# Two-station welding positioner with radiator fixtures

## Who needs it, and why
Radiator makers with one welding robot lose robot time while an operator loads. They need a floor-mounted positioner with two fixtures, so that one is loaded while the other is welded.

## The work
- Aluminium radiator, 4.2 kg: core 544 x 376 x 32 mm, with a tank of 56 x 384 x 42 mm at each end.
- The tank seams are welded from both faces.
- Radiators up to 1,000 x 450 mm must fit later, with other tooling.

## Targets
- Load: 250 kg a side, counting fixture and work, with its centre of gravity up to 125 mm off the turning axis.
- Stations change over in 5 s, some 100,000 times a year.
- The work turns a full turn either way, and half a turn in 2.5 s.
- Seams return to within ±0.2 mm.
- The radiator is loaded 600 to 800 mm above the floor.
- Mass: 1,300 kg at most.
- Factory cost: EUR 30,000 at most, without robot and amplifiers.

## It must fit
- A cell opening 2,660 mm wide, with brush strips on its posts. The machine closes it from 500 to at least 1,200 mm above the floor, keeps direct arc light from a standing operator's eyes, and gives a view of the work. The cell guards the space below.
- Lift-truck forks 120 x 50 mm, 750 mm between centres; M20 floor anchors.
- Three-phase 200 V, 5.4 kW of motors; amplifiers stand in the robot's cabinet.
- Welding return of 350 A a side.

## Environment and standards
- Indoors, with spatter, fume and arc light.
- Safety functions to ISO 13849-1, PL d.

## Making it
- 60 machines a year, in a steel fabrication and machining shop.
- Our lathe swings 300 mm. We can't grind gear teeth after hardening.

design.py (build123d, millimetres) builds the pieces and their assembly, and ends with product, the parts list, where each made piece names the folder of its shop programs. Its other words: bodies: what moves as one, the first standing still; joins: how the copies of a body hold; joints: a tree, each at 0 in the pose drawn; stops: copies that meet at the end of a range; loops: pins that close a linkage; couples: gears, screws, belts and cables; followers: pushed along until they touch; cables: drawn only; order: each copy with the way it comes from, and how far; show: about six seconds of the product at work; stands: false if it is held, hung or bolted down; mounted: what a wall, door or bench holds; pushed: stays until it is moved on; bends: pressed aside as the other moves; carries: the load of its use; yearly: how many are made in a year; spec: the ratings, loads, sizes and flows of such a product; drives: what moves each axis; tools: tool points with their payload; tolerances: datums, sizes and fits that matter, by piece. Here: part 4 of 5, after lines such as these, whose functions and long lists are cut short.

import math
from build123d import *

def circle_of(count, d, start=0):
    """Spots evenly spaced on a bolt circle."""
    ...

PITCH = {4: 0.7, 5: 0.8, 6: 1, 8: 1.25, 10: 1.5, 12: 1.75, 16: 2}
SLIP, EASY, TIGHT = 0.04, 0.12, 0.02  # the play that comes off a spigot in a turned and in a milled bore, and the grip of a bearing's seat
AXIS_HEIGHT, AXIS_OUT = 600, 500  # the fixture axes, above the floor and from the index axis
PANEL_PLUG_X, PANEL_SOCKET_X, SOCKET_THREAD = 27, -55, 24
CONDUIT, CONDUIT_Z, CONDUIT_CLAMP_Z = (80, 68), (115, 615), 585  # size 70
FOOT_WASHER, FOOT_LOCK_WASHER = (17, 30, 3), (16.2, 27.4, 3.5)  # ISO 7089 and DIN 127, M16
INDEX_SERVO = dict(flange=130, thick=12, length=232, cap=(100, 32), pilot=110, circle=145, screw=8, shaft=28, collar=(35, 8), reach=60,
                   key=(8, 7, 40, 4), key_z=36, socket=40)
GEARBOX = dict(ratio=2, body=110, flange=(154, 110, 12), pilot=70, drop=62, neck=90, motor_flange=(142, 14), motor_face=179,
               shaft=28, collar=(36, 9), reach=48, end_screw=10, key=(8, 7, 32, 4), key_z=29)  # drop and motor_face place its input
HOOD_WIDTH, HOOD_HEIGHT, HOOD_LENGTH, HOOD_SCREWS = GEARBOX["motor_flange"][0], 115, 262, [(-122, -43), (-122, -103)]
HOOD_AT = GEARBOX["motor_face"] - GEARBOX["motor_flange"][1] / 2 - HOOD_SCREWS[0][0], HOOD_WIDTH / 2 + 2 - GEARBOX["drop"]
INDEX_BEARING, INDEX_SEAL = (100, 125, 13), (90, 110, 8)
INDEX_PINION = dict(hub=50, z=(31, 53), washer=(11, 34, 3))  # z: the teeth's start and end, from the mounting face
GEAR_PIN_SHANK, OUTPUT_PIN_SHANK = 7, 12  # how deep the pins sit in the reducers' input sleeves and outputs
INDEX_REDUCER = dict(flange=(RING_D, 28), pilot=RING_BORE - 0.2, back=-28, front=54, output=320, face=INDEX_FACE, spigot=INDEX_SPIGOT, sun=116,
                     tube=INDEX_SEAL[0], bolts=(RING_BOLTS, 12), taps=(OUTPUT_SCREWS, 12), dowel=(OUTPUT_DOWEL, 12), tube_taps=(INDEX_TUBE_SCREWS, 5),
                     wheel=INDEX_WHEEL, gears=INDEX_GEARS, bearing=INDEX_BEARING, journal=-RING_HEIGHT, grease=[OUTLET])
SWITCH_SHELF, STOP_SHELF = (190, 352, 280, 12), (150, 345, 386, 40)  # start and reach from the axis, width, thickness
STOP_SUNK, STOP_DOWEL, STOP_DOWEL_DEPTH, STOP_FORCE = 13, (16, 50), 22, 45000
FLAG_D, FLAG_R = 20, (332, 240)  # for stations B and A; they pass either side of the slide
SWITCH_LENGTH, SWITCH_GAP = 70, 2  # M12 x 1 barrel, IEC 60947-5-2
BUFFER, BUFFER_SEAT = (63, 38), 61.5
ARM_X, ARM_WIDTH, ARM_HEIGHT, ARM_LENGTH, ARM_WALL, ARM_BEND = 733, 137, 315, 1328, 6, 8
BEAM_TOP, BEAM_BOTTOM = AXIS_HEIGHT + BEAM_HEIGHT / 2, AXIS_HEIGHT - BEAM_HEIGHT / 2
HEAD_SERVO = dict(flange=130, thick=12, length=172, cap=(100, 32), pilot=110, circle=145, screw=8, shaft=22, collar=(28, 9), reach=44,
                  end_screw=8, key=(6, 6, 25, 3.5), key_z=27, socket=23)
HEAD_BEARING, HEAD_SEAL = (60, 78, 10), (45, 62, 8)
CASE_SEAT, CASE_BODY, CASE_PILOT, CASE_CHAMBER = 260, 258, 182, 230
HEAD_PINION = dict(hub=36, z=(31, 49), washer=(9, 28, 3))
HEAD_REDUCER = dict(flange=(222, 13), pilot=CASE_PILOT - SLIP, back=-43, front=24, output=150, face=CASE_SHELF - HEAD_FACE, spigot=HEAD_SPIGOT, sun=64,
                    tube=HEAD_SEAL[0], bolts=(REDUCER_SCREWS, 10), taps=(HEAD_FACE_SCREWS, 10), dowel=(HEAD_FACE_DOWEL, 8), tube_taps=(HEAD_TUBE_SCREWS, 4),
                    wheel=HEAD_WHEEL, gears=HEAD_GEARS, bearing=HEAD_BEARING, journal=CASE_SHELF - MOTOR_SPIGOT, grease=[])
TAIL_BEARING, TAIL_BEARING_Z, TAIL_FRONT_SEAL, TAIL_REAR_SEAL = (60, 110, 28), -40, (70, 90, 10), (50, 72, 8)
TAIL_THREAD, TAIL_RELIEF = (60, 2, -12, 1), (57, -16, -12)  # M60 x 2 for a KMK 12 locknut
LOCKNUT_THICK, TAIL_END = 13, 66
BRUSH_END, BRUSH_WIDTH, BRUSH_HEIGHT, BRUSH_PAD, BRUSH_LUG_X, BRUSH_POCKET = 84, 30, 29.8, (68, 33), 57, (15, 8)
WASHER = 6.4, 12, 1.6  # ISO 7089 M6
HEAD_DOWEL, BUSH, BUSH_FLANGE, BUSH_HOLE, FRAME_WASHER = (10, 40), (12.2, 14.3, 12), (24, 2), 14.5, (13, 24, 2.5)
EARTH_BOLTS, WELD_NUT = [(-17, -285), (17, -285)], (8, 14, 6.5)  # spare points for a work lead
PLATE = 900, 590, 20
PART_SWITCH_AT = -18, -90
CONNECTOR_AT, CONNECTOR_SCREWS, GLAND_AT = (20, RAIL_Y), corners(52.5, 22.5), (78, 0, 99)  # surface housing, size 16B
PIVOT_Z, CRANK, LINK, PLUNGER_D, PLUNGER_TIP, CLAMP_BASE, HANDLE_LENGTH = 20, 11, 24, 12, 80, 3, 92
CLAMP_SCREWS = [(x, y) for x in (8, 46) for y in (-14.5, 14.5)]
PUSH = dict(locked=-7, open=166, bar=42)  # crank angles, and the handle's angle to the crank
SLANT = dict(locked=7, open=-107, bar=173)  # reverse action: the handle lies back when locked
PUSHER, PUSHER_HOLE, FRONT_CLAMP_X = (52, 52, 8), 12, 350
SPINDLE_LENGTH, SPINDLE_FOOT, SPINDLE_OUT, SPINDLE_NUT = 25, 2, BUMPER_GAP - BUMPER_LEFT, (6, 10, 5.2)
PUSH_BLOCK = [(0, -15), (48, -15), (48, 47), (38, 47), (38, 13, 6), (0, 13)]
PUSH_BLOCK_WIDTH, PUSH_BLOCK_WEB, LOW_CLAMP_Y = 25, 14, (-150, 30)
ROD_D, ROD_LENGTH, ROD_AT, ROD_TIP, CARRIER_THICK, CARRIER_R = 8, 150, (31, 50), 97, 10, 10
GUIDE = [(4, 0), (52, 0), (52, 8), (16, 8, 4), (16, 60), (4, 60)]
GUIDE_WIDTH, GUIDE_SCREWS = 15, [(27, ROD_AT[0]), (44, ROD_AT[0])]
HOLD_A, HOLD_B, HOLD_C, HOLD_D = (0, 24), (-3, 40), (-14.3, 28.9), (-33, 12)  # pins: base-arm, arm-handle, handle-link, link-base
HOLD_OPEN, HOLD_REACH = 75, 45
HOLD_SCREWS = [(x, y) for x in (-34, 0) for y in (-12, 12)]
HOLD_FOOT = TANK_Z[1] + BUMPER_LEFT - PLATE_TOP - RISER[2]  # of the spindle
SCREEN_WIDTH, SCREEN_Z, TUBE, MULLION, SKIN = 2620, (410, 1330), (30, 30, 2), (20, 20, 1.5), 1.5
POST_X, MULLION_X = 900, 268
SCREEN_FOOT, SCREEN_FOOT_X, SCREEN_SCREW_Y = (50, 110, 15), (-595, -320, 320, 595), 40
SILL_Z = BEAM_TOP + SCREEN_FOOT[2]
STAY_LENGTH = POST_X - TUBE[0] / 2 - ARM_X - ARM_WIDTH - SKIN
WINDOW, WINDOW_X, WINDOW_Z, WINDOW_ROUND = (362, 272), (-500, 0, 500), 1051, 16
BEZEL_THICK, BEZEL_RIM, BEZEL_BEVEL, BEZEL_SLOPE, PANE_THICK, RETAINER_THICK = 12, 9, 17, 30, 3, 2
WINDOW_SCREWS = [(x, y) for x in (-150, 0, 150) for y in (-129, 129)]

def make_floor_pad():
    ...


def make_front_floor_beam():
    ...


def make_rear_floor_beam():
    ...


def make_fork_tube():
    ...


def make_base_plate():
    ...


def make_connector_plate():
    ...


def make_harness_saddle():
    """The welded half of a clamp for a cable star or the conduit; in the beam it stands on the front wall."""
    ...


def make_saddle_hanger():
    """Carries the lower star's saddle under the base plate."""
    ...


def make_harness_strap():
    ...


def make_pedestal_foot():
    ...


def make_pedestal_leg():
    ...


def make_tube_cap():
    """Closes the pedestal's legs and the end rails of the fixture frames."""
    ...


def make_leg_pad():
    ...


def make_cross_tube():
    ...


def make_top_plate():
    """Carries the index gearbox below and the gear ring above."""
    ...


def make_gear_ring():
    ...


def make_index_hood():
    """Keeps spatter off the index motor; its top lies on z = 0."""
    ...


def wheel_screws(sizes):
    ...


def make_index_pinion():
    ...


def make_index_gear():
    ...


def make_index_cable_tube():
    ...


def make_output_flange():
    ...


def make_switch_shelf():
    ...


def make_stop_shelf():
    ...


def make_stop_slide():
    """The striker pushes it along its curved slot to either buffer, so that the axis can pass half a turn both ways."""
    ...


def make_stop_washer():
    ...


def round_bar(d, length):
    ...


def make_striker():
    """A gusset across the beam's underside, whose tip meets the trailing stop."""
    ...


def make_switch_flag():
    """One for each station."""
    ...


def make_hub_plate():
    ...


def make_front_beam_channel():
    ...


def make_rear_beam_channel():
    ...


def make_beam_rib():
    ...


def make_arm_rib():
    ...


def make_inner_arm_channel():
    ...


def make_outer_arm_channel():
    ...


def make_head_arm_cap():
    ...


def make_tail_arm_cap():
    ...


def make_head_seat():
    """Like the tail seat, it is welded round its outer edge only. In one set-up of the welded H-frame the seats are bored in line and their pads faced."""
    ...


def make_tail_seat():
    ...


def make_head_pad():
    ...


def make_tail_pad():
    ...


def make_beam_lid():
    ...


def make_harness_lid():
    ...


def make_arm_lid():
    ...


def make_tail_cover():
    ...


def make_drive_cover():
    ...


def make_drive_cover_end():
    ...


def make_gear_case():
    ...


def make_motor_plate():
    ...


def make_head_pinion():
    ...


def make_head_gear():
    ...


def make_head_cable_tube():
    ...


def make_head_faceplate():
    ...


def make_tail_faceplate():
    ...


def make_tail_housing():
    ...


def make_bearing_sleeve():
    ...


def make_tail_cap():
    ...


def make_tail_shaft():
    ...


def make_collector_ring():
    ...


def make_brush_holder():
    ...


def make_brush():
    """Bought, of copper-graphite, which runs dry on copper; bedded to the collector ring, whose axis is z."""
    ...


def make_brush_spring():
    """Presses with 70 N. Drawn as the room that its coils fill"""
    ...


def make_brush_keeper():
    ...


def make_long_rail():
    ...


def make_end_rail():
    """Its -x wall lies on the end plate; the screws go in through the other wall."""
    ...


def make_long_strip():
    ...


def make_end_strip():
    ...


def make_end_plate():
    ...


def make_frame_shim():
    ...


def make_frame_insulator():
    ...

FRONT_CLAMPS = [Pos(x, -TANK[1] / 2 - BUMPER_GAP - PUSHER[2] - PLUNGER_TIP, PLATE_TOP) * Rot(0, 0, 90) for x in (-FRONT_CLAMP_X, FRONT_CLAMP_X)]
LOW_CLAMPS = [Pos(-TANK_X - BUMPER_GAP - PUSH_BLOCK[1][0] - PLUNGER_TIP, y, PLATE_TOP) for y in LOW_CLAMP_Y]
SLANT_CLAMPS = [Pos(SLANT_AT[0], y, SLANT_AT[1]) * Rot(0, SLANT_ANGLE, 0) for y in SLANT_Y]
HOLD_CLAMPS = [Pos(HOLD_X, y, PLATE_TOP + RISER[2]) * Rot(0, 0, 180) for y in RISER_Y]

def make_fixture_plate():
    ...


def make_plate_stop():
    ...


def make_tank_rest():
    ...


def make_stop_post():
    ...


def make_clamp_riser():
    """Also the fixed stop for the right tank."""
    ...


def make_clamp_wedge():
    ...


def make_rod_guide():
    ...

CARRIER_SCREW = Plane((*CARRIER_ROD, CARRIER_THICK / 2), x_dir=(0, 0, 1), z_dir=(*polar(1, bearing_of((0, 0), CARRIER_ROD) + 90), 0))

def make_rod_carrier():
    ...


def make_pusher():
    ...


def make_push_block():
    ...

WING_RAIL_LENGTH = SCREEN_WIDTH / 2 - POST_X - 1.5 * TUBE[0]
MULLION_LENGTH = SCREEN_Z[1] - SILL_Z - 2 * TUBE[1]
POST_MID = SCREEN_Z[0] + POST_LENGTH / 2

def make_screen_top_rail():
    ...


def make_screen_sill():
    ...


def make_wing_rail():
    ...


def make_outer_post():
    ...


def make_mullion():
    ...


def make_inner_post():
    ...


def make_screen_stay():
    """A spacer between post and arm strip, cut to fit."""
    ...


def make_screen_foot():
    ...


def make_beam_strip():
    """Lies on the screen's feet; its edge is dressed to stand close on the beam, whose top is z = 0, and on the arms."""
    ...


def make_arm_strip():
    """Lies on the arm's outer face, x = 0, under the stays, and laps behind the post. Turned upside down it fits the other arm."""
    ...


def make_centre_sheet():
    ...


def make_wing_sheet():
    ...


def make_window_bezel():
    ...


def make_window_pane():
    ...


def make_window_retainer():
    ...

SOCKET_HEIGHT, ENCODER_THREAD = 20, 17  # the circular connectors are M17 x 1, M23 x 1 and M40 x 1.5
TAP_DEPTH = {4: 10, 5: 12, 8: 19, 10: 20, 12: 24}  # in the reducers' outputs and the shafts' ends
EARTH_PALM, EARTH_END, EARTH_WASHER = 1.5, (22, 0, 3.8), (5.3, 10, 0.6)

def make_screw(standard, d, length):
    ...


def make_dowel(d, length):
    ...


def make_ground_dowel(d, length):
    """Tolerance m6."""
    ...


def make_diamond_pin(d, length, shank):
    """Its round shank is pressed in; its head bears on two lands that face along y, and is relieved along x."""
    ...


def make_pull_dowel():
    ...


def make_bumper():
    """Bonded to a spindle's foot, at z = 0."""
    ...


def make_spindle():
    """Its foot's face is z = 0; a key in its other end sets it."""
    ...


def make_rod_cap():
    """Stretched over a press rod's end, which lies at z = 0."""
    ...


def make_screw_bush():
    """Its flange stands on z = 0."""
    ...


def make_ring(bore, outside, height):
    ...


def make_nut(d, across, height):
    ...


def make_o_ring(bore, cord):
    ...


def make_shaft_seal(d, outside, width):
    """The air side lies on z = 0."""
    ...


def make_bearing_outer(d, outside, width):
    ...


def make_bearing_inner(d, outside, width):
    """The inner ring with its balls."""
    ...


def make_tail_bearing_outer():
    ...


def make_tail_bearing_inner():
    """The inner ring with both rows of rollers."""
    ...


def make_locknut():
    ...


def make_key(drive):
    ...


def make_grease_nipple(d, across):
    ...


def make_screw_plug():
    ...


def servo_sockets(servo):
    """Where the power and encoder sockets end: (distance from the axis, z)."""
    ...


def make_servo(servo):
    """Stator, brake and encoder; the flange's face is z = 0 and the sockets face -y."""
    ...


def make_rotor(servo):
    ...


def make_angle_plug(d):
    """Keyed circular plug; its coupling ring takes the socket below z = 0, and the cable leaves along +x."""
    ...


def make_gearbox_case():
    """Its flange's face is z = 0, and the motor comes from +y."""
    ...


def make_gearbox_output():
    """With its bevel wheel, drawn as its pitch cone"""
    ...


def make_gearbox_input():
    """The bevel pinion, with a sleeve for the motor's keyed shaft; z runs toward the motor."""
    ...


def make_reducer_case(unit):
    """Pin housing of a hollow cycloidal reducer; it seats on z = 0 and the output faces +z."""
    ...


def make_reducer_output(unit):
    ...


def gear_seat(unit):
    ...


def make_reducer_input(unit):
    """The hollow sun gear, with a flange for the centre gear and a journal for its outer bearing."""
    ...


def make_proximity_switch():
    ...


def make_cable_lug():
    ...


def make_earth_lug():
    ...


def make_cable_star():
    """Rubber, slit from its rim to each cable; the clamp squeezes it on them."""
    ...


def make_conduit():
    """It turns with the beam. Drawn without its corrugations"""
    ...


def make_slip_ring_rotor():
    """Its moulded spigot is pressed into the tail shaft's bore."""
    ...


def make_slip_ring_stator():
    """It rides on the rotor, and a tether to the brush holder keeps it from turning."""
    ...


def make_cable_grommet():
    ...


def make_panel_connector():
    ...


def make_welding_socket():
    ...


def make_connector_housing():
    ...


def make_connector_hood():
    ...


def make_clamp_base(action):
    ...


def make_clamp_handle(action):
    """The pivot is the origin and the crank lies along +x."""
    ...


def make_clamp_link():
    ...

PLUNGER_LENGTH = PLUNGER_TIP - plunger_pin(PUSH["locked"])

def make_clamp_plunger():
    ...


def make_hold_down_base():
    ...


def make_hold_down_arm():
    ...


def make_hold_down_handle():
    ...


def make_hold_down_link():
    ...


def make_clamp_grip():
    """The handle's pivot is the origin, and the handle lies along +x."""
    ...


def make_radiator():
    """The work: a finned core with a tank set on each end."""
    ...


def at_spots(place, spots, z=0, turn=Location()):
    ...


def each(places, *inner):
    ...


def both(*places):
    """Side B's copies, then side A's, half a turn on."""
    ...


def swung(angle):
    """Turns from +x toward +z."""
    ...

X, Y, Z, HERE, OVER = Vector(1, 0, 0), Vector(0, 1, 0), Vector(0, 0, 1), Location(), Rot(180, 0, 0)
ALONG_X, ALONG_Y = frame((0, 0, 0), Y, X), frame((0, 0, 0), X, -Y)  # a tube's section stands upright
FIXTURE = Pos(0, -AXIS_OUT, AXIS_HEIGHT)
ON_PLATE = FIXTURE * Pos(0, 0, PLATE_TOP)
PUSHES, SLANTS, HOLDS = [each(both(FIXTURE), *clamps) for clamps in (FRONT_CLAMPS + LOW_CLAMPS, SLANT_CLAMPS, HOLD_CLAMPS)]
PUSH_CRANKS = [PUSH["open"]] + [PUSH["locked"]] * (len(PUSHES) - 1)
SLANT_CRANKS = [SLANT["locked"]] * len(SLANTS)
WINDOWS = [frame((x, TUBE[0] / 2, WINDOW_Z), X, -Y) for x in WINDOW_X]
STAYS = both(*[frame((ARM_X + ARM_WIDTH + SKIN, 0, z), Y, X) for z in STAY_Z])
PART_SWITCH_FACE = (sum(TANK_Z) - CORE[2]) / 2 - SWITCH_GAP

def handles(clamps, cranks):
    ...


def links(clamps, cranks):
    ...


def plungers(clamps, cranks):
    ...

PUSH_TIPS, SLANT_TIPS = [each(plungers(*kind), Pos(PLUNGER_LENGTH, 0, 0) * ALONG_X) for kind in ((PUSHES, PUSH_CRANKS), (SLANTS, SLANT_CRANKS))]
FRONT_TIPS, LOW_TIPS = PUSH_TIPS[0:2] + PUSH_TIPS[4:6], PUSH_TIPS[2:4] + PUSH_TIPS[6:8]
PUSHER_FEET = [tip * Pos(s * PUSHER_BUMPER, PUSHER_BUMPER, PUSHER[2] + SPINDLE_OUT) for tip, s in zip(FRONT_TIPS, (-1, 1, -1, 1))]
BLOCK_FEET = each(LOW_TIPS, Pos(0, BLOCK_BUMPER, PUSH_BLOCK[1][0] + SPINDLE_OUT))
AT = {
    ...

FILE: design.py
    "Push clamp grip": each(handles(PUSHES, PUSH_CRANKS), swung(PUSH["bar"])),
    "Slant clamp base": SLANTS, "Slant clamp handle": handles(SLANTS, SLANT_CRANKS),
    "Slant clamp link": links(SLANTS, SLANT_CRANKS), "Slant clamp plunger": plungers(SLANTS, SLANT_CRANKS),
    "Slant clamp grip": each(handles(SLANTS, SLANT_CRANKS), swung(SLANT["bar"])),
    **{f"Hold-down {part}": HOLDS for part in ("base", "arm", "handle", "link")},
    "Hold-down grip": each(HOLDS, Pos(HOLD_B[0], 0, HOLD_B[1]) * swung(180)),
    "Clamp screw": both(*[p for clamp in FRONT_CLAMPS + LOW_CLAMPS + SLANT_CLAMPS for p in at_spots(FIXTURE * clamp, CLAMP_SCREWS, CLAMP_BASE)],
                        *[p for clamp in HOLD_CLAMPS for p in at_spots(FIXTURE * clamp, HOLD_SCREWS, CLAMP_BASE)]),
    "Pusher": [tip * Pos(0, 0, PUSHER[2] / 2) * Rot(0, turn, 0) for tip, turn in zip(FRONT_TIPS, (180, 0, 180, 0))],
    "Push block": each(LOW_TIPS, ALONG_X.inverse()),

    "Pusher spindle": PUSHER_FEET, "Pusher bumper": PUSHER_FEET, "Pusher nut": each(PUSHER_FEET, Pos(0, 0, -SPINDLE_OUT - PUSHER[2]) * OVER),
    "Block spindle": BLOCK_FEET, "Block bumper": BLOCK_FEET, "Block nut": each(BLOCK_FEET, Pos(0, 0, PUSH_BLOCK[3][0] - PUSH_BLOCK[2][0] - SPINDLE_OUT) * OVER),
    "Hold-down bumper": each(HOLDS, Pos(HOLD_REACH, 0, HOLD_FOOT) * OVER), "Rod cap": each(SLANTS, Pos(ROD_TIP, *ROD_AT) * ALONG_X),
    "Rod carrier": SLANT_TIPS,
    "Pusher screw": each(FRONT_TIPS, Pos(0, 0, PUSHER[2])),
    "Push block screw": each(LOW_TIPS, Pos(0, 0, PUSH_BLOCK_WEB)),
    "Carrier screw": each(SLANT_TIPS, Pos(0, 0, CARRIER_THICK)),
    "Rod set screw": each(SLANT_TIPS, CARRIER_SCREW.location * Pos(0, 0, ROD_D / 2 + 8)),
    "Rod guide": each(SLANTS, Pos(0, ROD_AT[0], 0)),
    "Guide screw": [p for clamp in SLANTS for p in at_spots(clamp, GUIDE_SCREWS, GUIDE[2][1])],
    "Press rod": each(SLANTS, Pos(ROD_TIP, *ROD_AT) * Rot(0, -90, 0)),
    "Radiator": both(FIXTURE),
    "Part switch": both(FIXTURE * Pos(*PART_SWITCH_AT, PART_SWITCH_FACE)),
    "Part switch nut": both(ON_PLATE * Pos(*PART_SWITCH_AT)),
    "Connector housing": both(ON_PLATE * Pos(*CONNECTOR_AT)), "Connector hood": both(ON_PLATE * Pos(*CONNECTOR_AT)),
    "Connector screw": both(*at_spots(ON_PLATE * Pos(*CONNECTOR_AT), CONNECTOR_SCREWS, 5)),
    "Screen top rail": [Pos(0, 0, SCREEN_Z[1] - TUBE[1] / 2) * ALONG_X],
    "Screen sill": [Pos(0, 0, SILL_Z + TUBE[1] / 2) * ALONG_X],
    "Wing rail": both(Pos(POST_X + (TUBE[0] + WING_RAIL_LENGTH) / 2, 0, SCREEN_Z[0] + TUBE[1] / 2) * ALONG_X),
    "Inner post": both(Pos(POST_X, 0, POST_MID)),
    "Outer post": both(Pos((SCREEN_WIDTH - TUBE[0]) / 2, 0, POST_MID)),
    "Mullion": [Pos(x, (TUBE[0] - MULLION[0]) / 2, SILL_Z + TUBE[1] + MULLION_LENGTH / 2) for x in (-MULLION_X, MULLION_X)],
    "Screen stay": STAYS,
    "Stay screw": each(STAYS, Pos(0, 0, STAY_LENGTH + TUBE[2])),
    "Screen foot": [Pos(x, 0, BEAM_TOP) for x in SCREEN_FOOT_X],
    "Beam strip": [Pos(0, 0, BEAM_TOP)],
    "Arm strip": [Pos(0, 0, AXIS_HEIGHT) * turn * Pos(ARM_X + ARM_WIDTH, 0, 0) for turn in (HERE, Rot(0, 180, 0))],
    "Screen screw": [*at_spots(HERE, [(x, -SCREEN_SCREW_Y) for x in SCREEN_FOOT_X], SILL_Z + SKIN),  # these also hold the beam strip
                     *at_spots(HERE, [(x, SCREEN_SCREW_Y) for x in SCREEN_FOOT_X], SILL_Z)],
    "Centre sheet": [Pos(0, TUBE[0] / 2 + SKIN, WINDOW_Z) * ALONG_Y],
    "Wing sheet": [Pos(s * (POST_X + (TUBE[0] + WING_RAIL_LENGTH) / 2), TUBE[0] / 2 + SKIN, POST_MID + TUBE[1] / 2) * ALONG_Y for s in (1, -1)],
    "Window bezel": WINDOWS,
    "Window pane": each(WINDOWS, Pos(0, 0, -SKIN) * OVER),
    "Window retainer": each(WINDOWS, Pos(0, 0, -SKIN - PANE_THICK) * OVER),
    "Window screw": [p for window in WINDOWS for p in at_spots(window, WINDOW_SCREWS, -SKIN - PANE_THICK - RETAINER_THICK, OVER)],
}

# Class 10.9 or better. Set screws, and all screws in the drives, the stop and the fixtures, go in with thread locker
SCREWS = {
    "Connector plate screw": ("ISO7380", 5, 10), "Panel connector screw": ("ISO4762", 4, 10), "Strap screw": ("ISO4762", 8, 35),
    "Earth strap screw": ("ISO4017", 8, 10), "Harness lid screw": ("ISO7380", 6, 10), "Hood screw": ("ISO4762", 5, 10), "Tether screw": ("ISO4762", 4, 20),
    "Earth screw": ("ISO4762", 5, 8), "Foot bolt": ("ISO4017", 16, 35), "Top plate screw": ("ISO4762", 12, 45), "Gearbox screw": ("ISO4762", 10, 25),
    "Index gear screw": ("ISO4762", 6, 20), "Index reducer screw": ("ISO4762", 12, 110), "Index servo screw": ("ISO4762", 8, 25),
    "Index pinion screw": ("ISO7380", 10, 20), "Index tube screw": ("ISO4762", 5, 16), "Output screw": ("ISO4762", 12, 30),
    "Shelf screw": ("ISO4762", 10, 30), "Stop shelf screw": ("ISO4762", 12, 50), "Stop screw": ("ISO4762", 16, 35),
    "Hub bolt": ("ISO4017", 16, 45), "Beam lid screw": ("ISO7380", 6, 10), "Arm lid screw": ("ISO4762", 6, 10),
    "Drive cover screw": ("ISO4762", 5, 10), "Tail cover screw": ("ISO4762", 5, 10), "Gear case screw": ("ISO4762", 8, 25),
    "Motor plate screw": ("ISO4762", 6, 35), "Head gear screw": ("ISO4762", 5, 16), "Head reducer screw": ("ISO4762", 10, 30),
    "Head servo screw": ("ISO4762", 8, 25), "Head pinion screw": ("ISO7380", 8, 20), "Head tube screw": ("ISO4762", 4, 12),
    "Head faceplate screw": ("ISO4762", 10, 25), "Tail housing screw": ("ISO4762", 10, 35), "Tail cap screw": ("ISO4762", 6, 20),
    "Tail faceplate screw": ("ISO4762", 10, 25), "Holder screw": ("ISO4762", 6, 55), "Lug screw": ("ISO4017", 8, 16),
    "Frame screw": ("ISO4762", 12, 40), "Earth bolt": ("ISO4762", 8, 12), "Jack screw": ("ISO4762", 10, 40), "Plate screw": ("ISO4762", 10, 30),
    "Plate stop screw": ("ISO4762", 8, 35), "Rest screw": ("ISO4762", 8, 40), "Post screw": ("ISO4762", 8, 110), "Riser screw": ("ISO4762", 8, 35),
    "Clamp screw": ("ISO4762", 5, 12), "Pusher screw": ("ISO4762", 6, 20), "Push block screw": ("ISO4762", 6, 25), "Carrier screw": ("ISO4762", 6, 20),
    "Guide screw": ("ISO4762", 5, 16), "Connector screw": ("ISO4762", 5, 16), "Stay screw": ("ISO4762", 6, 25), "Screen screw": ("ISO4762", 8, 25),
    "Rod set screw": ("ISO4026", 5, 8), "Window screw": ("ISO7380", 4, 12),
}
DOWELS = {"Ring dowel": (10, 30), "Index output dowel": (12, 30), "Hub dowel": (12, 40), "Motor plate dowel": (5, 30), "Tail faceplate dowel": (8, 24),
          "Plate dowel": (12, 30), "Core pin": (12, 100)}
# Beside a reducer's own spigot a pin only clocks the piece, so it is relieved toward the axis
DIAMOND_PINS = {"Index gear dowel": (6, 16, GEAR_PIN_SHANK), "Head gear dowel": (6, 14, GEAR_PIN_SHANK), "Head output dowel": (8, 24, OUTPUT_PIN_SHANK)}
O_RINGS = {"Ring O-ring": (386, 3), "Gearbox O-ring": (GEARBOX["pilot"], 2), "Outlet O-ring": (12, 2),
           "Index tube O-ring": (INDEX_SEAL[0], 2), "Head reducer O-ring": (CASE_PILOT, 2), "Motor plate O-ring": (CASE_CHAMBER, 2),
           "Head servo O-ring": (HEAD_SERVO["pilot"], 2), "Head tube O-ring": (HEAD_SEAL[0], 2)}
SEALS = {"Index seal": INDEX_SEAL, "Head seal": HEAD_SEAL, "Tail front seal": TAIL_FRONT_SEAL, "Tail rear seal": TAIL_REAR_SEAL}


def copies(name, piece):
    return [place * piece for place in AT[name]]


def standard(name):
    """The copies of a screw, dowel, O-ring or shaft seal."""
    kinds = (SCREWS, make_screw), (DOWELS, make_dowel), (DIAMOND_PINS, make_diamond_pin), (O_RINGS, make_o_ring), (SEALS, make_shaft_seal)
    table, make = next(kind for kind in kinds if name in kind[0])
    return copies(name, make(*table[name]))


if __name__ == "__main__":
    assembly = Compound(children=[
        *copies("Floor pad", make_floor_pad()),  # Floor pad
        *copies("Front floor beam", make_front_floor_beam()),  # Front floor beam
        *standard("Earth strap screw"),  # Earth strap screw
        *copies("Rear floor beam", make_rear_floor_beam()),  # Rear floor beam
        *copies("Fork tube", make_fork_tube()),  # Fork tube
        *copies("Base plate", make_base_plate()),  # Base plate
        *copies("Connector plate", make_connector_plate()),  # Connector plate
        *standard("Connector plate screw"),  # Connector plate screw
        *copies("Panel connector", make_panel_connector()),  # Panel connector
        *standard("Panel connector screw"),  # Panel connector screw
        *copies("Welding socket", make_welding_socket()),  # Welding socket
        *copies("Socket nut", make_nut(SOCKET_THREAD, 30, 8)),  # Socket nut
        *copies("Saddle hanger", make_saddle_hanger()),  # Saddle hanger
        *copies("Base saddle", make_harness_saddle()),  # Base saddle
        *copies("Beam saddle", make_harness_saddle()),  # Beam saddle
        *copies("Harness strap", make_harness_strap()),  # Harness strap
        *standard("Strap screw"),  # Strap screw
        *copies("Cable star", make_cable_star()),  # Cable star
        *copies("Conduit", make_conduit()),  # Conduit
        *copies("Pedestal foot", make_pedestal_foot()),  # Pedestal foot
        *copies("Pedestal leg", make_pedestal_leg()),  # Pedestal leg
        *copies("Leg cap", make_tube_cap()),  # Leg cap
        *copies("Leg pad", make_leg_pad()),  # Leg pad
        *copies("Cross tube", make_cross_tube()),  # Cross tube
        *copies("Foot washer", make_ring(*FOOT_WASHER)),  # Foot washer
        *copies("Foot lock washer", make_ring(*FOOT_LOCK_WASHER)),  # Foot lock washer
        *standard("Foot bolt"),  # Foot bolt
        *copies("Earth lug", make_earth_lug()),  # Earth lug
        *copies("Earth washer", make_ring(*EARTH_WASHER)),  # Earth washer
        *standard("Earth screw"),  # Earth screw
        *copies("Top plate", make_top_plate()),  # Top plate
        *standard("Top plate screw"),  # Top plate screw
        *standard("Index seal"),  # Index seal
        *standard("Ring O-ring"),  # Ring O-ring
        *standard("Ring dowel"),  # Ring dowel
        *copies("Gear ring", make_gear_ring()),  # Gear ring
        *copies("Index gearbox case", make_gearbox_case()),  # Index gearbox case
        *copies("Index gearbox output", make_gearbox_output()),  # Index gearbox output
        *copies("Index gearbox input", make_gearbox_input()),  # Index gearbox input
        *standard("Gearbox O-ring"),  # Gearbox O-ring
        *standard("Gearbox screw"),  # Gearbox screw
        *copies("Index hood", make_index_hood()),  # Index hood
        *standard("Hood screw"),  # Hood screw
        *copies("Index grease nipple", make_grease_nipple(10, 11)),  # Index grease nipple
        *copies("Index drain plug", make_screw_plug()),  # Index drain plug
        *copies("Index power plug", make_angle_plug(INDEX_SERVO["socket"])),  # Index power plug
        *copies("Index encoder plug", make_angle_plug(ENCODER_THREAD)),  # Index encoder plug
        *copies("Index cable tube", make_index_cable_tube()),  # Index cable tube
        *standard("Index tube screw"),  # Index tube screw
        *copies("Output flange", make_output_flange()),  # Output flange
        *standard("Output screw"),  # Output screw
        *standard("Outlet O-ring"),  # Outlet O-ring
        *copies("Outlet plug", make_screw_plug()),  # Outlet plug
        *copies("Index reducer case", make_reducer_case(INDEX_REDUCER)),  # Index reducer case
        *copies("Index reducer output", make_reducer_output(INDEX_REDUCER)),  # Index reducer output
        *copies("Index reducer input", make_reducer_input(INDEX_REDUCER)),  # Index reducer input
        *copies("Index gear", make_index_gear()),  # Index gear
        *standard("Index gear screw"),  # Index gear screw
        *standard("Index gear dowel"),  # Index gear dowel
        *standard("Index reducer screw"),  # Index reducer screw
        *copies("Index bearing outer", make_bearing_outer(*INDEX_BEARING)),  # Index bearing outer
        *copies("Index bearing inner", make_bearing_inner(*INDEX_BEARING)),  # Index bearing inner
        *standard("Index tube O-ring"),  # Index tube O-ring
        *standard("Index output dowel"),  # Index output dowel
        *copies("Index servo", make_servo(INDEX_SERVO)),  # Index servo
        *copies("Index rotor", make_rotor(INDEX_SERVO)),  # Index rotor
        *copies("Index pinion", make_index_pinion()),  # Index pinion
        *copies("Index key", make_key(GEARBOX)),  # Index key
        *copies("Index motor key", make_key(INDEX_SERVO)),  # Index motor key
        *copies("Index pinion washer", make_ring(*INDEX_PINION["washer"])),  # Index pinion washer
        *standard("Index pinion screw"),  # Index pinion screw
        *standard("Index servo screw"),  # Index servo screw
        *copies("Switch shelf", make_switch_shelf()),  # Switch shelf
        *standard("Shelf screw"),  # Shelf screw
        *copies("Station switch", make_proximity_switch()),  # Station switch
        *copies("Station switch nut", make_nut(12, 18, 6)),  # Station switch nut
        *copies("Stop shelf", make_stop_shelf()),  # Stop shelf
        *standard("Stop shelf screw"),  # Stop shelf screw
        *copies("Stop dowel", make_ground_dowel(*STOP_DOWEL)),  # Stop dowel
        *copies("Stop buffer", round_bar(*BUFFER)),  # Stop buffer
        *copies("Stop slide", make_stop_slide()),  # Stop slide
        *copies("Stop washer", make_stop_washer()),  # Stop washer
        *standard("Stop screw"),  # Stop screw
        *copies("Striker", make_striker()),  # Striker
        *copies("Switch flag", make_switch_flag()),  # Switch flag
        *copies("Hub plate", make_hub_plate()),  # Hub plate
        *standard("Hub bolt"),  # Hub bolt
        *standard("Hub dowel"),  # Hub dowel
        *copies("Front beam channel", make_front_beam_channel()),  # Front beam channel
        *copies("Rear beam channel", make_rear_beam_channel()),  # Rear beam channel
        *copies("Beam rib", make_beam_rib()),  # Beam rib
        *copies("Beam lid", make_beam_lid()),  # Beam lid
        *standard("Beam lid screw"),  # Beam lid screw
        *copies("Harness lid", make_harness_lid()),  # Harness lid
        *standard("Harness lid screw"),  # Harness lid screw
        *copies("Inner arm channel", make_inner_arm_channel()),  # Inner arm channel
        *copies("Outer arm channel", make_outer_arm_channel()),  # Outer arm channel
        *copies("Arm rib", make_arm_rib()),  # Arm rib
        *copies("Head arm cap", make_head_arm_cap()),  # Head arm cap
        *copies("Tail arm cap", make_tail_arm_cap()),  # Tail arm cap
        *copies("Head seat", make_head_seat()),  # Head seat
        *copies("Tail seat", make_tail_seat()),  # Tail seat
        *copies("Head pad", make_head_pad()),  # Head pad
        *copies("Tail pad", make_tail_pad()),  # Tail pad
        *copies("Arm lid", make_arm_lid()),  # Arm lid
        *standard("Arm lid screw"),  # Arm lid screw
        *copies("Drive cover", make_drive_cover()),  # Drive cover
        *copies("Drive cover end", make_drive_cover_end()),  # Drive cover end
        *standard("Drive cover screw"),  # Drive cover screw
        *copies("Tail cover", make_tail_cover()),  # Tail cover
        *standard("Tail cover screw"),  # Tail cover screw
        *copies("Gear case", make_gear_case()),  # Gear case
        *standard("Gear case screw"),  # Gear case screw
        *standard("Head reducer O-ring"),  # Head reducer O-ring
        *copies("Motor plate", make_motor_plate()),  # Motor plate
        *standard("Motor plate O-ring"),  # Motor plate O-ring
        *standard("Motor plate screw"),  # Motor plate screw
        *standard("Motor plate dowel"),  # Motor plate dowel
        *standard("Head seal"),  # Head seal
        *copies("Head grease nipple", make_grease_nipple(10, 11)),  # Head grease nipple
        *copies("Head drain plug", make_screw_plug()),  # Head drain plug
        *copies("Head power plug", make_angle_plug(HEAD_SERVO["socket"])),  # Head power plug
        *copies("Head encoder plug", make_angle_plug(ENCODER_THREAD)),  # Head encoder plug
        *copies("Head cable tube", make_head_cable_tube()),  # Head cable tube
        *standard("Head tube screw"),  # Head tube screw
        *copies("Head faceplate", make_head_faceplate()),  # Head faceplate
        *standard("Head faceplate screw"),  # Head faceplate screw
        *copies("Head reducer case", make_reducer_case(HEAD_REDUCER)),  # Head reducer case
        *copies("Head reducer output", make_reducer_output(HEAD_REDUCER)),  # Head reducer output
        *copies("Head reducer input", make_reducer_input(HEAD_REDUCER)),  # Head reducer input
        *copies("Head gear", make_head_gear()),  # Head gear
        *standard("Head gear screw"),  # Head gear screw
        *standard("Head gear dowel"),  # Head gear dowel
        *standard("Head reducer screw"),  # Head reducer screw
        *copies("Head bearing outer", make_bearing_outer(*HEAD_BEARING)),  # Head bearing outer
        *copies("Head bearing inner", make_bearing_inner(*HEAD_BEARING)),  # Head bearing inner
        *standard("Head tube O-ring"),  # Head tube O-ring
        *standard("Head output dowel"),  # Head output dowel
        *copies("Head servo", make_servo(HEAD_SERVO)),  # Head servo
        *copies("Head rotor", make_rotor(HEAD_SERVO)),  # Head rotor
        *copies("Head pinion", make_head_pinion()),  # Head pinion
        *copies("Head key", make_key(HEAD_SERVO)),  # Head key
        *copies("Head pinion washer", make_ring(*HEAD_PINION["washer"])),  # Head pinion washer
        *standard("Head pinion screw"),  # Head pinion screw
        *standard("Head servo O-ring"),  # Head servo O-ring
        *standard("Head servo screw"),  # Head servo screw
        *copies("Tail housing", make_tail_housing()),  # Tail housing
        *copies("Bearing sleeve", make_bearing_sleeve()),  # Bearing sleeve
        *copies("Tail cap", make_tail_cap()),  # Tail cap
        *copies("Tail shaft", make_tail_shaft()),  # Tail shaft
        *copies("Tail faceplate", make_tail_faceplate()),  # Tail faceplate
        *copies("Collector ring", make_collector_ring()),  # Collector ring
        *standard("Tail housing screw"),  # Tail housing screw
        *standard("Tail cap screw"),  # Tail cap screw
        *standard("Tail faceplate screw"),  # Tail faceplate screw
        *standard("Tail faceplate dowel"),  # Tail faceplate dowel
        *copies("Tail bearing outer", make_tail_bearing_outer()),  # Tail bearing outer
        *copies("Tail bearing inner", make_tail_bearing_inner()),  # Tail bearing inner
        *copies("Locknut", make_locknut()),  # Locknut
        *standard("Tail front seal"),  # Tail front seal
        *standard("Tail rear seal"),  # Tail rear seal
        *copies("Tail grease nipple", make_grease_nipple(6, 7)),  # Tail grease nipple
        *copies("Brush holder", make_brush_holder()),  # Brush holder
        *copies("Brush", make_brush()),  # Brush
        *copies("Brush spring", make_brush_spring()),  # Brush spring
        *copies("Brush keeper", make_brush_keeper()),  # Brush keeper
        *copies("Holder washer", make_ring(*WASHER)),  # Holder washer
        *standard("Holder screw"),  # Holder screw
        *copies("Slip ring rotor", make_slip_ring_rotor()),  # Slip ring rotor
        *copies("Slip ring stator", make_slip_ring_stator()),  # Slip ring stator
        *standard("Tether screw"),  # Tether screw
        *copies("Cable grommet", make_cable_grommet()),  # Cable grommet
        *copies("Cable lug", make_cable_lug()),  # Cable lug
        *standard("Lug screw"),  # Lug screw
        *copies("Long rail", make_long_rail()),  # Long rail
        *copies("End rail", make_end_rail()),  # End rail
        *copies("Rail cap", make_tube_cap()),  # Rail cap
        *copies("Long strip", make_long_strip()),  # Long strip
        *copies("End strip", make_end_strip()),  # End strip
        *copies("End plate", make_end_plate()),  # End plate
        *copies("Frame shim", make_frame_shim()),  # Frame shim
        *copies("Frame insulator", make_frame_insulator()),  # Frame insulator
        *copies("Screw bush", make_screw_bush()),  # Screw bush
        *copies("Frame washer", make_ring(*FRAME_WASHER)),  # Frame washer
        *standard("Frame screw"),  # Frame screw
        *copies("Frame dowel", make_pull_dowel()),  # Frame dowel
        *copies("Ceramic dowel", make_ground_dowel(*HEAD_DOWEL)),  # Ceramic dowel
        *standard("Earth bolt"),  # Earth bolt
        *copies("Earth nut", make_nut(*WELD_NUT)),  # Earth nut
        *standard("Jack screw"),  # Jack screw
        *copies("Fixture plate", make_fixture_plate()),  # Fixture plate
        *standard("Plate screw"),  # Plate screw
        *standard("Plate dowel"),  # Plate dowel
        *copies("Plate stop", make_plate_stop()),  # Plate stop
        *standard("Plate stop screw"),  # Plate stop screw
        *copies("Tank rest", make_tank_rest()),  # Tank rest
        *standard("Rest screw"),  # Rest screw
        *copies("Stop post", make_stop_post()),  # Stop post
        *standard("Post screw"),  # Post screw
        *standard("Core pin"),  # Core pin
        *copies("Clamp riser", make_clamp_riser()),  # Clamp riser
        *copies("Clamp wedge", make_clamp_wedge()),  # Clamp wedge
        *standard("Riser screw"),  # Riser screw
        *copies("Push clamp base", make_clamp_base(PUSH)),  # Push clamp base
        *copies("Push clamp handle", make_clamp_handle(PUSH)),  # Push clamp handle
        *copies("Push clamp link", make_clamp_link()),  # Push clamp link
        *copies("Push clamp plunger", make_clamp_plunger()),  # Push clamp plunger
        *copies("Push clamp grip", make_clamp_grip()),  # Push clamp grip
        *copies("Slant clamp base", make_clamp_base(SLANT)),  # Slant clamp base
        *copies("Slant clamp handle", make_clamp_handle(SLANT)),  # Slant clamp handle
        *copies("Slant clamp link", make_clamp_link()),  # Slant clamp link
        *copies("Slant clamp plunger", make_clamp_plunger()),  # Slant clamp plunger
        *copies("Slant clamp grip", make_clamp_grip()),  # Slant clamp grip
        *copies("Hold-down base", make_hold_down_base()),  # Hold-down base
        *copies("Hold-down arm", make_hold_down_arm()),  # Hold-down arm
        *copies("Hold-down handle", make_hold_down_handle()),  # Hold-down handle
        *copies("Hold-down link", make_hold_down_link()),  # Hold-down link
        *copies("Hold-down grip", make_clamp_grip()),  # Hold-down grip
        *copies("Hold-down bumper", make_bumper()),  # Hold-down bumper
        *standard("Clamp screw"),  # Clamp screw
        *copies("Pusher", make_pusher()),  # Pusher
        *copies("Push block", make_push_block()),  # Push block
        *copies("Pusher spindle", make_spindle()),  # Pusher spindle
        *copies("Pusher bumper", make_bumper()),  # Pusher bumper
        *copies("Pusher nut", make_nut(*SPINDLE_NUT)),  # Pusher nut
        *copies("Block spindle", make_spindle()),  # Block spindle
        *copies("Block bumper", make_bumper()),  # Block bumper
        *copies("Block nut", make_nut(*SPINDLE_NUT)),  # Block nut
        *copies("Rod carrier", make_rod_carrier()),  # Rod carrier
        *standard("Pusher screw"),  # Pusher screw
        *standard("Push block screw"),  # Push block screw
        *standard("Carrier screw"),  # Carrier screw
        *standard("Rod set screw"),  # Rod set screw
        *copies("Rod guide", make_rod_guide()),  # Rod guide
        *standard("Guide screw"),  # Guide screw
        *copies("Press rod", make_dowel(ROD_D, ROD_LENGTH)),  # Press rod
        *copies("Rod cap", make_rod_cap()),  # Rod cap
        *copies("Radiator", make_radiator()),  # Radiator
        *copies("Part switch", make_proximity_switch()),  # Part switch
        *copies("Part switch nut", make_nut(12, 18, 6)),  # Part switch nut
        *copies("Connector housing", make_connector_housing()),  # Connector housing
        *copies("Connector hood", make_connector_hood()),  # Connector hood
        *standard("Connector screw"),  # Connector screw
        *copies("Screen top rail", make_screen_top_rail()),  # Screen top rail
        *copies("Screen sill", make_screen_sill()),  # Screen sill
        *copies("Wing rail", make_wing_rail()),  # Wing rail
        *copies("Inner post", make_inner_post()),  # Inner post
        *copies("Outer post", make_outer_post()),  # Outer post
        *copies("Mullion", make_mullion()),  # Mullion
        *copies("Screen stay", make_screen_stay()),  # Screen stay
        *standard("Stay screw"),  # Stay screw
        *copies("Screen foot", make_screen_foot()),  # Screen foot
        *copies("Beam strip", make_beam_strip()),  # Beam strip
        *copies("Arm strip", make_arm_strip()),  # Arm strip
        *standard("Screen screw"),  # Screen screw
        *copies("Centre sheet", make_centre_sheet()),  # Centre sheet
        *copies("Wing sheet", make_wing_sheet()),  # Wing sheet
        *copies("Window bezel", make_window_bezel()),  # Window bezel
        *copies("Window pane", make_window_pane()),  # Window pane
        *copies("Window retainer", make_window_retainer()),  # Window retainer
        *standard("Window screw"),  # Window screw
    ])


# ---------------------------------------------------------------- the product

BLUE, YELLOW, BLACK = "#1b4f8c paint", "#dfa81c paint", "#1c1d20 paint"
S235, C45, DC01, ALUMINIUM, LAMINATE = "mild steel S235", "steel C45", "steel DC01", "aluminium 6061-T6", "phenolic laminate"
MADE = [
    (S235, BLACK, ["Floor pad", "Front floor beam", "Rear floor beam", "Fork tube", "Base plate", "Saddle hanger", "Base saddle", "Connector plate", "Pedestal foot", "Pedestal leg", "Leg cap",
                   "Leg pad", "Cross tube", "Top plate", "Gear ring", "Switch shelf", "Stop shelf"]),
    (S235, BLUE, ["Hub plate", "Striker", "Switch flag", "Front beam channel", "Rear beam channel", "Beam rib", "Inner arm channel", "Outer arm channel", "Arm rib", "Head arm cap",
                  "Tail arm cap", "Head seat", "Tail seat", "Head pad", "Tail pad", "Beam saddle", "Long rail", "End rail", "Rail cap", "End plate"]),
    (S235, "#c6ca8e paint", ["Long strip", "End strip"]),
    (S235, YELLOW, ["Screen top rail", "Screen sill", "Wing rail", "Inner post", "Outer post", "Mullion", "Screen stay", "Screen foot"]),
    (DC01, YELLOW, ["Centre sheet", "Wing sheet", "Beam strip", "Arm strip", "Beam lid", "Harness lid", "Arm lid", "Drive cover", "Drive cover end", "Tail cover"]),
    (DC01, BLACK, ["Window retainer", "Index hood"]),
    (S235, "blackened steel", ["Harness strap"]),
    (C45, "blackened steel", ["Output flange", "Stop slide", "Stop washer", "Tail cap", "Plate stop", "Tank rest", "Clamp riser", "Clamp wedge", "Pusher", "Push block"]),
    (C45, "bright steel", ["Index cable tube", "Head cable tube", "Gear case", "Head faceplate", "Tail faceplate", "Tail housing"]),
    (DC01, "zinc steel", ["Frame shim"]),
    (C45, "zinc steel", ["Stop post", "Rod guide", "Rod carrier"]),
    ("alloy steel 42CrMo4", "bright steel", ["Tail shaft"]),
    ("case-hardening steel 16MnCr5", "ground steel", ["Index pinion", "Index gear", "Head pinion", "Head gear"]),
    (ALUMINIUM, "aluminium", ["Motor plate", "Fixture plate"]),
    (ALUMINIUM, "#26272b paint", ["Window bezel"]),
    ("copper", "copper", ["Collector ring"]),
    (LAMINATE, "#6b4423 plastic", ["Brush holder", "Brush keeper", "Bearing sleeve", "Frame insulator"]),
    ("acrylic", "#0e1012 plastic", ["Window pane"]),  # dark welding filter sheet
    ("spring steel", "blackened steel", ["Brush spring"]),
]


def thread(male, d, start, end, pitch=None):
    return {"male": male, "d": d, "pitch": pitch or PITCH[d], "from": list(start), "to": list(end)}


def taps(spots, d, start, end):
    return [thread(False, d, (x, y, start), (x, y, end)) for x, y in spots]


def bought(name, material, finish, grams, threads=(), **more):
    return {"bought": name, "material": material, "finish": finish, "grams": grams, **({"threads": list(threads)} if threads else {}), **more}


def screw_plug():
    return bought("screw plug M10x1 with captive NBR seal, steel, hexagon socket 5", S235, "zinc steel", 7, [thread(True, 10, (0, 0, -1.5), (0, 0, -8), 1)])


def plug_pitch(d):
    return 1.5 if d > 30 else 1


def shaft_end(drive):
    return taps([(0, 0)], drive["end_screw"], drive["reach"], drive["reach"] - TAP_DEPTH[drive["end_screw"]]) if "end_screw" in drive else []


def parallel_key(drive):
    width, height, length, depth = drive["key"]
    return bought(f"parallel key DIN6885 A {width} x {height} x {length}, steel C45", C45, "bright steel", round(width * height * length * 0.0074))


def drive_pieces(name, unit, reducer, reducer_grams, servo, motor, motor_grams, bearing, plug, drive, pinion_sizes):
    (d, outside, width), top, socket = unit["bearing"], unit["face"] + unit["spigot"][1], servo["socket"]
    sockets = [thread(True, size, (0, -out, z), (0, 12 - out, z), plug_pitch(size)) for (out, z), size in zip(servo_sockets(servo), (socket, ENCODER_THREAD))]
    bore, across, thick = pinion_sizes["washer"]
    output = [t for (spots, size), z in ((unit["taps"], unit["face"]), (unit["tube_taps"], top)) for t in taps(spots, size, z, z - TAP_DEPTH[size])]
    ball_bearing = f"thin section bearing {d} x {outside} x {width}, radial, {bearing[0]} kN"
    return {
        f"{name} reducer case": bought(reducer, "bearing steel", "blackened steel", reducer_grams[0]),
        f"{name} reducer output": bought(reducer, "bearing steel", "blackened steel", reducer_grams[1], output),
        f"{name} reducer input": bought(reducer, "bearing steel", "ground steel", reducer_grams[2],
                                        taps(wheel_screws(unit["wheel"]), unit["wheel"]["screw"], gear_seat(unit), unit["back"] - 1)),
        f"{name} servo": bought(motor, "aluminium", "black paint", motor_grams[0], sockets),
        f"{name} rotor": bought(motor, "steel C45", "bright steel", motor_grams[1], shaft_end(servo)),
        f"{name} bearing outer": bought(ball_bearing, "bearing steel", "ground steel", bearing[1]),
        f"{name} bearing inner": bought(ball_bearing, "bearing steel", "ground steel", bearing[2]),
        f"{name} key": parallel_key(drive),
        f"{name} pinion washer": bought(f"large washer DIN440 R {bore}, {across} x {thick}", S235, "zinc steel", round((across ** 2 - bore ** 2) * thick * 0.0062)),
        f"{name} power plug": bought(f"keyed angle plug M{socket}, 8 poles, 630 V {plug[0]} A", "zinc", "nickel", plug[1],
                                     [thread(False, socket, (0, 0, -10), (0, 0, 0), plug_pitch(socket))]),
        f"{name} encoder plug": bought("keyed angle plug M17, 10 poles, screened", "zinc", "nickel", 70, [thread(False, ENCODER_THREAD, (0, 0, -10), (0, 0, 0), 1)]),
        f"{name} grease nipple": bought("cone-head grease nipple M10x1", "zinc steel", "zinc steel", 6, [thread(True, 10, (0, 0, -5.5), (0, 0, 0), 1)]),
        f"{name} drain plug": screw_plug(),
    }


def clamp_pieces(name, sold_as):
    tip = [thread(False, 6, (PLUNGER_LENGTH, 0, 0), (PLUNGER_LENGTH - 16, 0, 0))]
    return {f"{name} {part}": bought(sold_as, "zinc steel", "zinc steel", grams, tip if part == "plunger" else ())
            for part, grams in (("base", 95), ("handle", 40), ("link", 10), ("plunger", 40))}


def switch(kind):
    return bought(f"inductive proximity switch M12x1, 24 V, {kind}, with lead", "brass", "nickel", 35, [thread(True, 12, (0, 0, -2), (0, 0, 8 - SWITCH_LENGTH), 1)])


TAIL_ROLLER, FIXTURE_CONNECTOR = "spherical roller bearing 22212 E, 60 x 110 x 28", "heavy-duty connector size 16B, surface housing and side-entry hood, 16 poles"
BEVEL_GEARBOX, SIGNAL_RING = "right-angle bevel gearbox for a 130 mm servo, 2:1, 120 N m, sealed", "slip ring, 12 circuits of 2 A, insulated housing, with tether and gland"
PAD_SPINDLE, HOLD_DOWN = "clamp spindle M6 x 25 with bonded silicone pad 16 x 10, 70 Shore A", "horizontal toggle clamp, 0.9 kN, spindle with bonded silicone pad 16 x 10"
SHARED = {"Leg cap": "tube_cap", "Rail cap": "tube_cap", "Base saddle": "harness_saddle", "Beam saddle": "harness_saddle"}

PIECES = {
    **{name: {"folder": SHARED.get(name, name.lower().replace(" ", "_")), "material": material, "finish": finish}
       for material, finish, group in MADE for name in group},
    **{name: {"bought": f"{kind} M{d}x{length}", "finish": "zinc steel" if name in ("Foot bolt", "Earth screw", "Earth strap screw", "Post screw", "Clamp screw", "Lug screw") else "blackened steel"}
       for name, (kind, d, length) in SCREWS.items()},
    **{name: {"bought": f"ISO2338 {d}x{length}"} for name, (d, length) in DOWELS.items()},
    **{name: bought(f"diamond locating pin {d} x {length}, hardened, shank m6 x {shank}, head {d - SLIP:g}", "hardened shaft steel", "ground steel", round(0.0054 * d * d * length, 1))
       for name, (d, length, shank) in DIAMOND_PINS.items()},
    **{name: {"bought": f"ORING {bore}x{cord}"} for name, (bore, cord) in O_RINGS.items()},
    **{name: bought(f"rotary shaft seal {d} x {outside} x {width}, type A, nbr", "rubber NBR", "black rubber", round(0.7 * d)) for name, (d, outside, width) in SEALS.items()},
    **drive_pieces("Index", INDEX_REDUCER, "hollow cycloidal reducer, size 320C, 35.61:1, 3136 N m", (26000, 48500, 2100), INDEX_SERVO,
                   "AC servo motor 3 kW 200 V, 3000 rpm, 9.8 N m, with 24 V brake, absolute encoder, thermal protector and shaft seal", (9800, 3200), (19.9, 145, 165),
                   (70, 480), GEARBOX, INDEX_PINION),
    "Index gearbox case": bought(BEVEL_GEARBOX, "aluminium", "black paint", 5200, [
        *[thread(False, 8, (x, GEARBOX["motor_face"], z - GEARBOX["drop"]), (x, GEARBOX["motor_face"] - GEARBOX["motor_flange"][1], z - GEARBOX["drop"]))
          for x, z in circle_of(4, INDEX_SERVO["circle"], 45)],
        *[thread(False, 5, (s * HOOD_WIDTH / 2, HOOD_AT[0] + y, HOOD_AT[1] + z), (s * (HOOD_WIDTH / 2 - 10), HOOD_AT[0] + y, HOOD_AT[1] + z)) for s in (-1, 1) for y, z in HOOD_SCREWS]]),
    "Index gearbox output": bought(BEVEL_GEARBOX, "case-hardening steel 16MnCr5", "ground steel", 1400, shaft_end(GEARBOX)),
    "Index gearbox input": bought(BEVEL_GEARBOX, "case-hardening steel 16MnCr5", "ground steel", 1200),
    "Index motor key": parallel_key(INDEX_SERVO), "Outlet plug": screw_plug(),
    **drive_pieces("Head", HEAD_REDUCER, "hollow cycloidal reducer, size 50C, 32.54:1, 490 N m", (5000, 8400, 1250), HEAD_SERVO,
                   "AC servo motor 1.2 kW 200 V, 2000 rpm, 5.7 N m, with 24 V brake, absolute encoder, thermal protector and shaft seal", (6400, 1900), (11.4, 49, 55),
                   (30, 140), HEAD_SERVO, HEAD_PINION),
    **clamp_pieces("Push clamp", "push-pull toggle clamp, 1.4 kN, stroke 22"),
    **clamp_pieces("Slant clamp", "push-pull toggle clamp, reverse handle, 1.4 kN, stroke 16"),
    **{f"Hold-down {part}": bought(HOLD_DOWN, "zinc steel", "zinc steel", grams)
       for part, grams in (("base", 60), ("arm", 55), ("handle", 35), ("link", 10))},
    **{f"{clamp} grip": bought("vinyl grip for a 9 x 4 handle", "TPE", "#b5202f plastic", 10) for clamp in ("Push clamp", "Slant clamp", "Hold-down")},
    "Press rod": bought("hardened ground rod 8 m6 x 150", "hardened shaft steel", "ground steel", 59),
    "Foot washer": {"bought": "ISO7089 M16"}, "Frame washer": {"bought": "ISO7089 M12"}, "Holder washer": {"bought": "ISO7089 M6"},
    "Foot lock washer": bought("spring lock washer DIN127 B 16, as pressed flat", "spring steel", "zinc steel", 9),
    "Earth washer": bought("serrated lock washer DIN6798 A 5.3, as pressed flat", "spring steel", "zinc steel", 0.3),
    "Earth lug": bought("crimp lug for a 10 mm2 earth lead, M5", "copper, tinned", "tin", 4),
    "Earth nut": bought("hexagon weld nut DIN929 M8", S235, "bright steel", 5, [thread(False, WELD_NUT[0], (0, 0, 0), (0, 0, WELD_NUT[2]))]),
    "Frame dowel": bought("pull dowel ISO8735 10 x 30, tapped for its extractor", "hardened shaft steel", "ground steel", 16),
    "Ceramic dowel": bought("zirconia ceramic dowel pin 10 m6 x 40", "zirconia ceramic", "#e8e4da plastic", 19),
    "Stop dowel": bought("hardened dowel pin 16 m6 x 50, steel, ISO 8734", "hardened shaft steel", "ground steel", 78),
    "Screw bush": bought("flanged insulating bush for an M12 screw, 12 long, glass-epoxy", "glass-epoxy laminate", "#9aa86a plastic", 2),
    **{f"{holder} spindle": bought(PAD_SPINDLE, "zinc steel", "zinc steel", 8, [thread(True, 6, (0, 0, -SPINDLE_FOOT), (0, 0, -SPINDLE_FOOT - SPINDLE_LENGTH))])
       for holder in ("Pusher", "Block")},
    **{f"{holder} bumper": bought(unit, "silicone", "black rubber", 2) for holder, unit in (("Pusher", PAD_SPINDLE), ("Block", PAD_SPINDLE), ("Hold-down", HOLD_DOWN))},
    "Pusher nut": {"bought": "ISO4032 M6"}, "Block nut": {"bought": "ISO4032 M6"},
    "Rod cap": bought("push-on silicone spindle cap for an 8 mm rod, pad 16 x 12, 70 Shore A", "silicone", "black rubber", 3),
    "Conduit": bought("flexible robot conduit size 70, polyurethane, 80 x 68, 0.5 m", "TPU", "black plastic", 240, tube=CONDUIT[0]),
    "Cable star": bought("slit cable star for a size 70 conduit, 11 ways", "rubber NBR", "black rubber", 105),
    "Slip ring rotor": bought(SIGNAL_RING, "PA6-GF30", "black plastic", 110),
    "Slip ring stator": bought(SIGNAL_RING, "PA6-GF30", "black plastic", 170),
    "Brush": bought("copper-graphite brush 30 x 30, 85% copper, 200 A, with M8 terminal", "copper-graphite", "#7a4f3c paint", 210,
                    taps([(BRUSH_LUG_X, 0)], 8, BRUSH_PAD[1], BRUSH_PAD[1] - 16)),
    "Cable grommet": bought("slit cable grommet for a 42 mm bore, 3 x 9", "rubber NBR", "black rubber", 15),
    "Station switch": switch("4 mm, safety rated PL d, two OSSD outputs"), "Part switch": switch("PNP, 8 mm on all metals, immune to welding fields"),
    "Station switch nut": {"bought": "ISO4035 M12x1"}, "Part switch nut": {"bought": "ISO4035 M12x1"},
    "Stop buffer": bought("polyurethane buffer 63 x 38, cut from rod, 95 Shore A", "TPU", "#c8641e plastic", 140),
    "Tail bearing outer": bought(TAIL_ROLLER, "bearing steel", "ground steel", 400),
    "Tail bearing inner": bought(TAIL_ROLLER, "bearing steel", "ground steel", 750),
    "Locknut": bought("shaft nut KMK 12 with locking insert, M60x2", C45, "bright steel", 190, [thread(False, TAIL_THREAD[0], (0, 0, 0), (0, 0, LOCKNUT_THICK), TAIL_THREAD[1])]),
    "Tail grease nipple": bought("cone-head grease nipple M6", "zinc steel", "zinc steel", 3, [thread(True, 6, (0, 0, -5.5), (0, 0, 0))]),
    "Cable lug": bought("crimp lug for 35 mm2 welding cable, M8", "copper, tinned", "tin", 11),
    "Panel connector": bought("heavy-duty panel connector size 10B, coded, modular, 500 V 40 A", "aluminium", "#8d9094 paint", 160),
    "Welding socket": bought("insulated welding panel socket 35-50, 400 A", "brass", "black plastic", 70, [thread(True, SOCKET_THREAD, (0, 0, -16), (0, 0, 0), 1.5)]),
    "Socket nut": bought("panel nut M24x1.5, brass", "brass", "brass", 22, [thread(False, SOCKET_THREAD, (0, 0, 0), (0, 0, 8), 1.5)]),
    "Connector housing": bought(FIXTURE_CONNECTOR, "aluminium", "#8d9094 paint", 380),
    "Connector hood": bought(FIXTURE_CONNECTOR, "aluminium", "#a9acb0 paint", 330),
    "Radiator": bought("aluminium radiator, core 544 x 376 x 32, with its two tanks", "aluminium", "#d9dbdc paint", 4200, prop=True),
}
PIECES["Switch shelf"]["threads"] = [thread(False, 12, (x, 0, 0), (x, 0, SWITCH_SHELF[3]), 1) for x in FLAG_R]
PIECES["Fixture plate"]["threads"] = [thread(False, 12, (*PART_SWITCH_AT, 0), (*PART_SWITCH_AT, PLATE[2]), 1)]


def every(*pieces):
    return [f"{piece}-{k + 1}" for piece in pieces for k in range(len(AT[piece]))]


def of(side, *pieces):
    """The copies on side B (0) or side A (1)."""
    return [f"{piece}-{side * len(AT[piece]) // 2 + k + 1}" for piece in pieces for k in range(len(AT[piece]) // 2)]


def one(side, piece, k=0):
    return of(side, piece)[k]


def place_of(copy):
    piece, _, number = copy.rpartition("-")
    return AT[piece][int(number) - 1]


def point(place, *local):
    return [round(v, 3) for v in (place * Pos(*local)).position]


def way(place, local):
    return [round(v, 6) + 0.0 for v in (place * Pos(local)).position - place.position]


def joined(kind, first, others):
    return [[first, other, kind] for other in others]


def put(names, direction, travel):
    return {"put": names, "from": [round(v, 6) + 0.0 for v in direction], "travel": travel}


def put_in(names, travel=None, local=Z):
    """Steps for copies that come along their own axes, those of one direction together."""
    lots = {}
    for copy in names:
        lots.setdefault(tuple(round(v, 4) + 0.0 for v in way(place_of(copy), local)), []).append(copy)
    piece = names[0].rpartition("-")[0]
    return [put(lot, way(place_of(lot[0]), local), travel or (SCREWS.get(piece) or DOWELS[piece])[-1] + 15) for lot in lots.values()]


def group(name, steps, direction, travel):
    return [{"group": name, "steps": steps}, put([f"@{name}"], direction, travel)]


def first(*names):
    return {"put": list(names)}
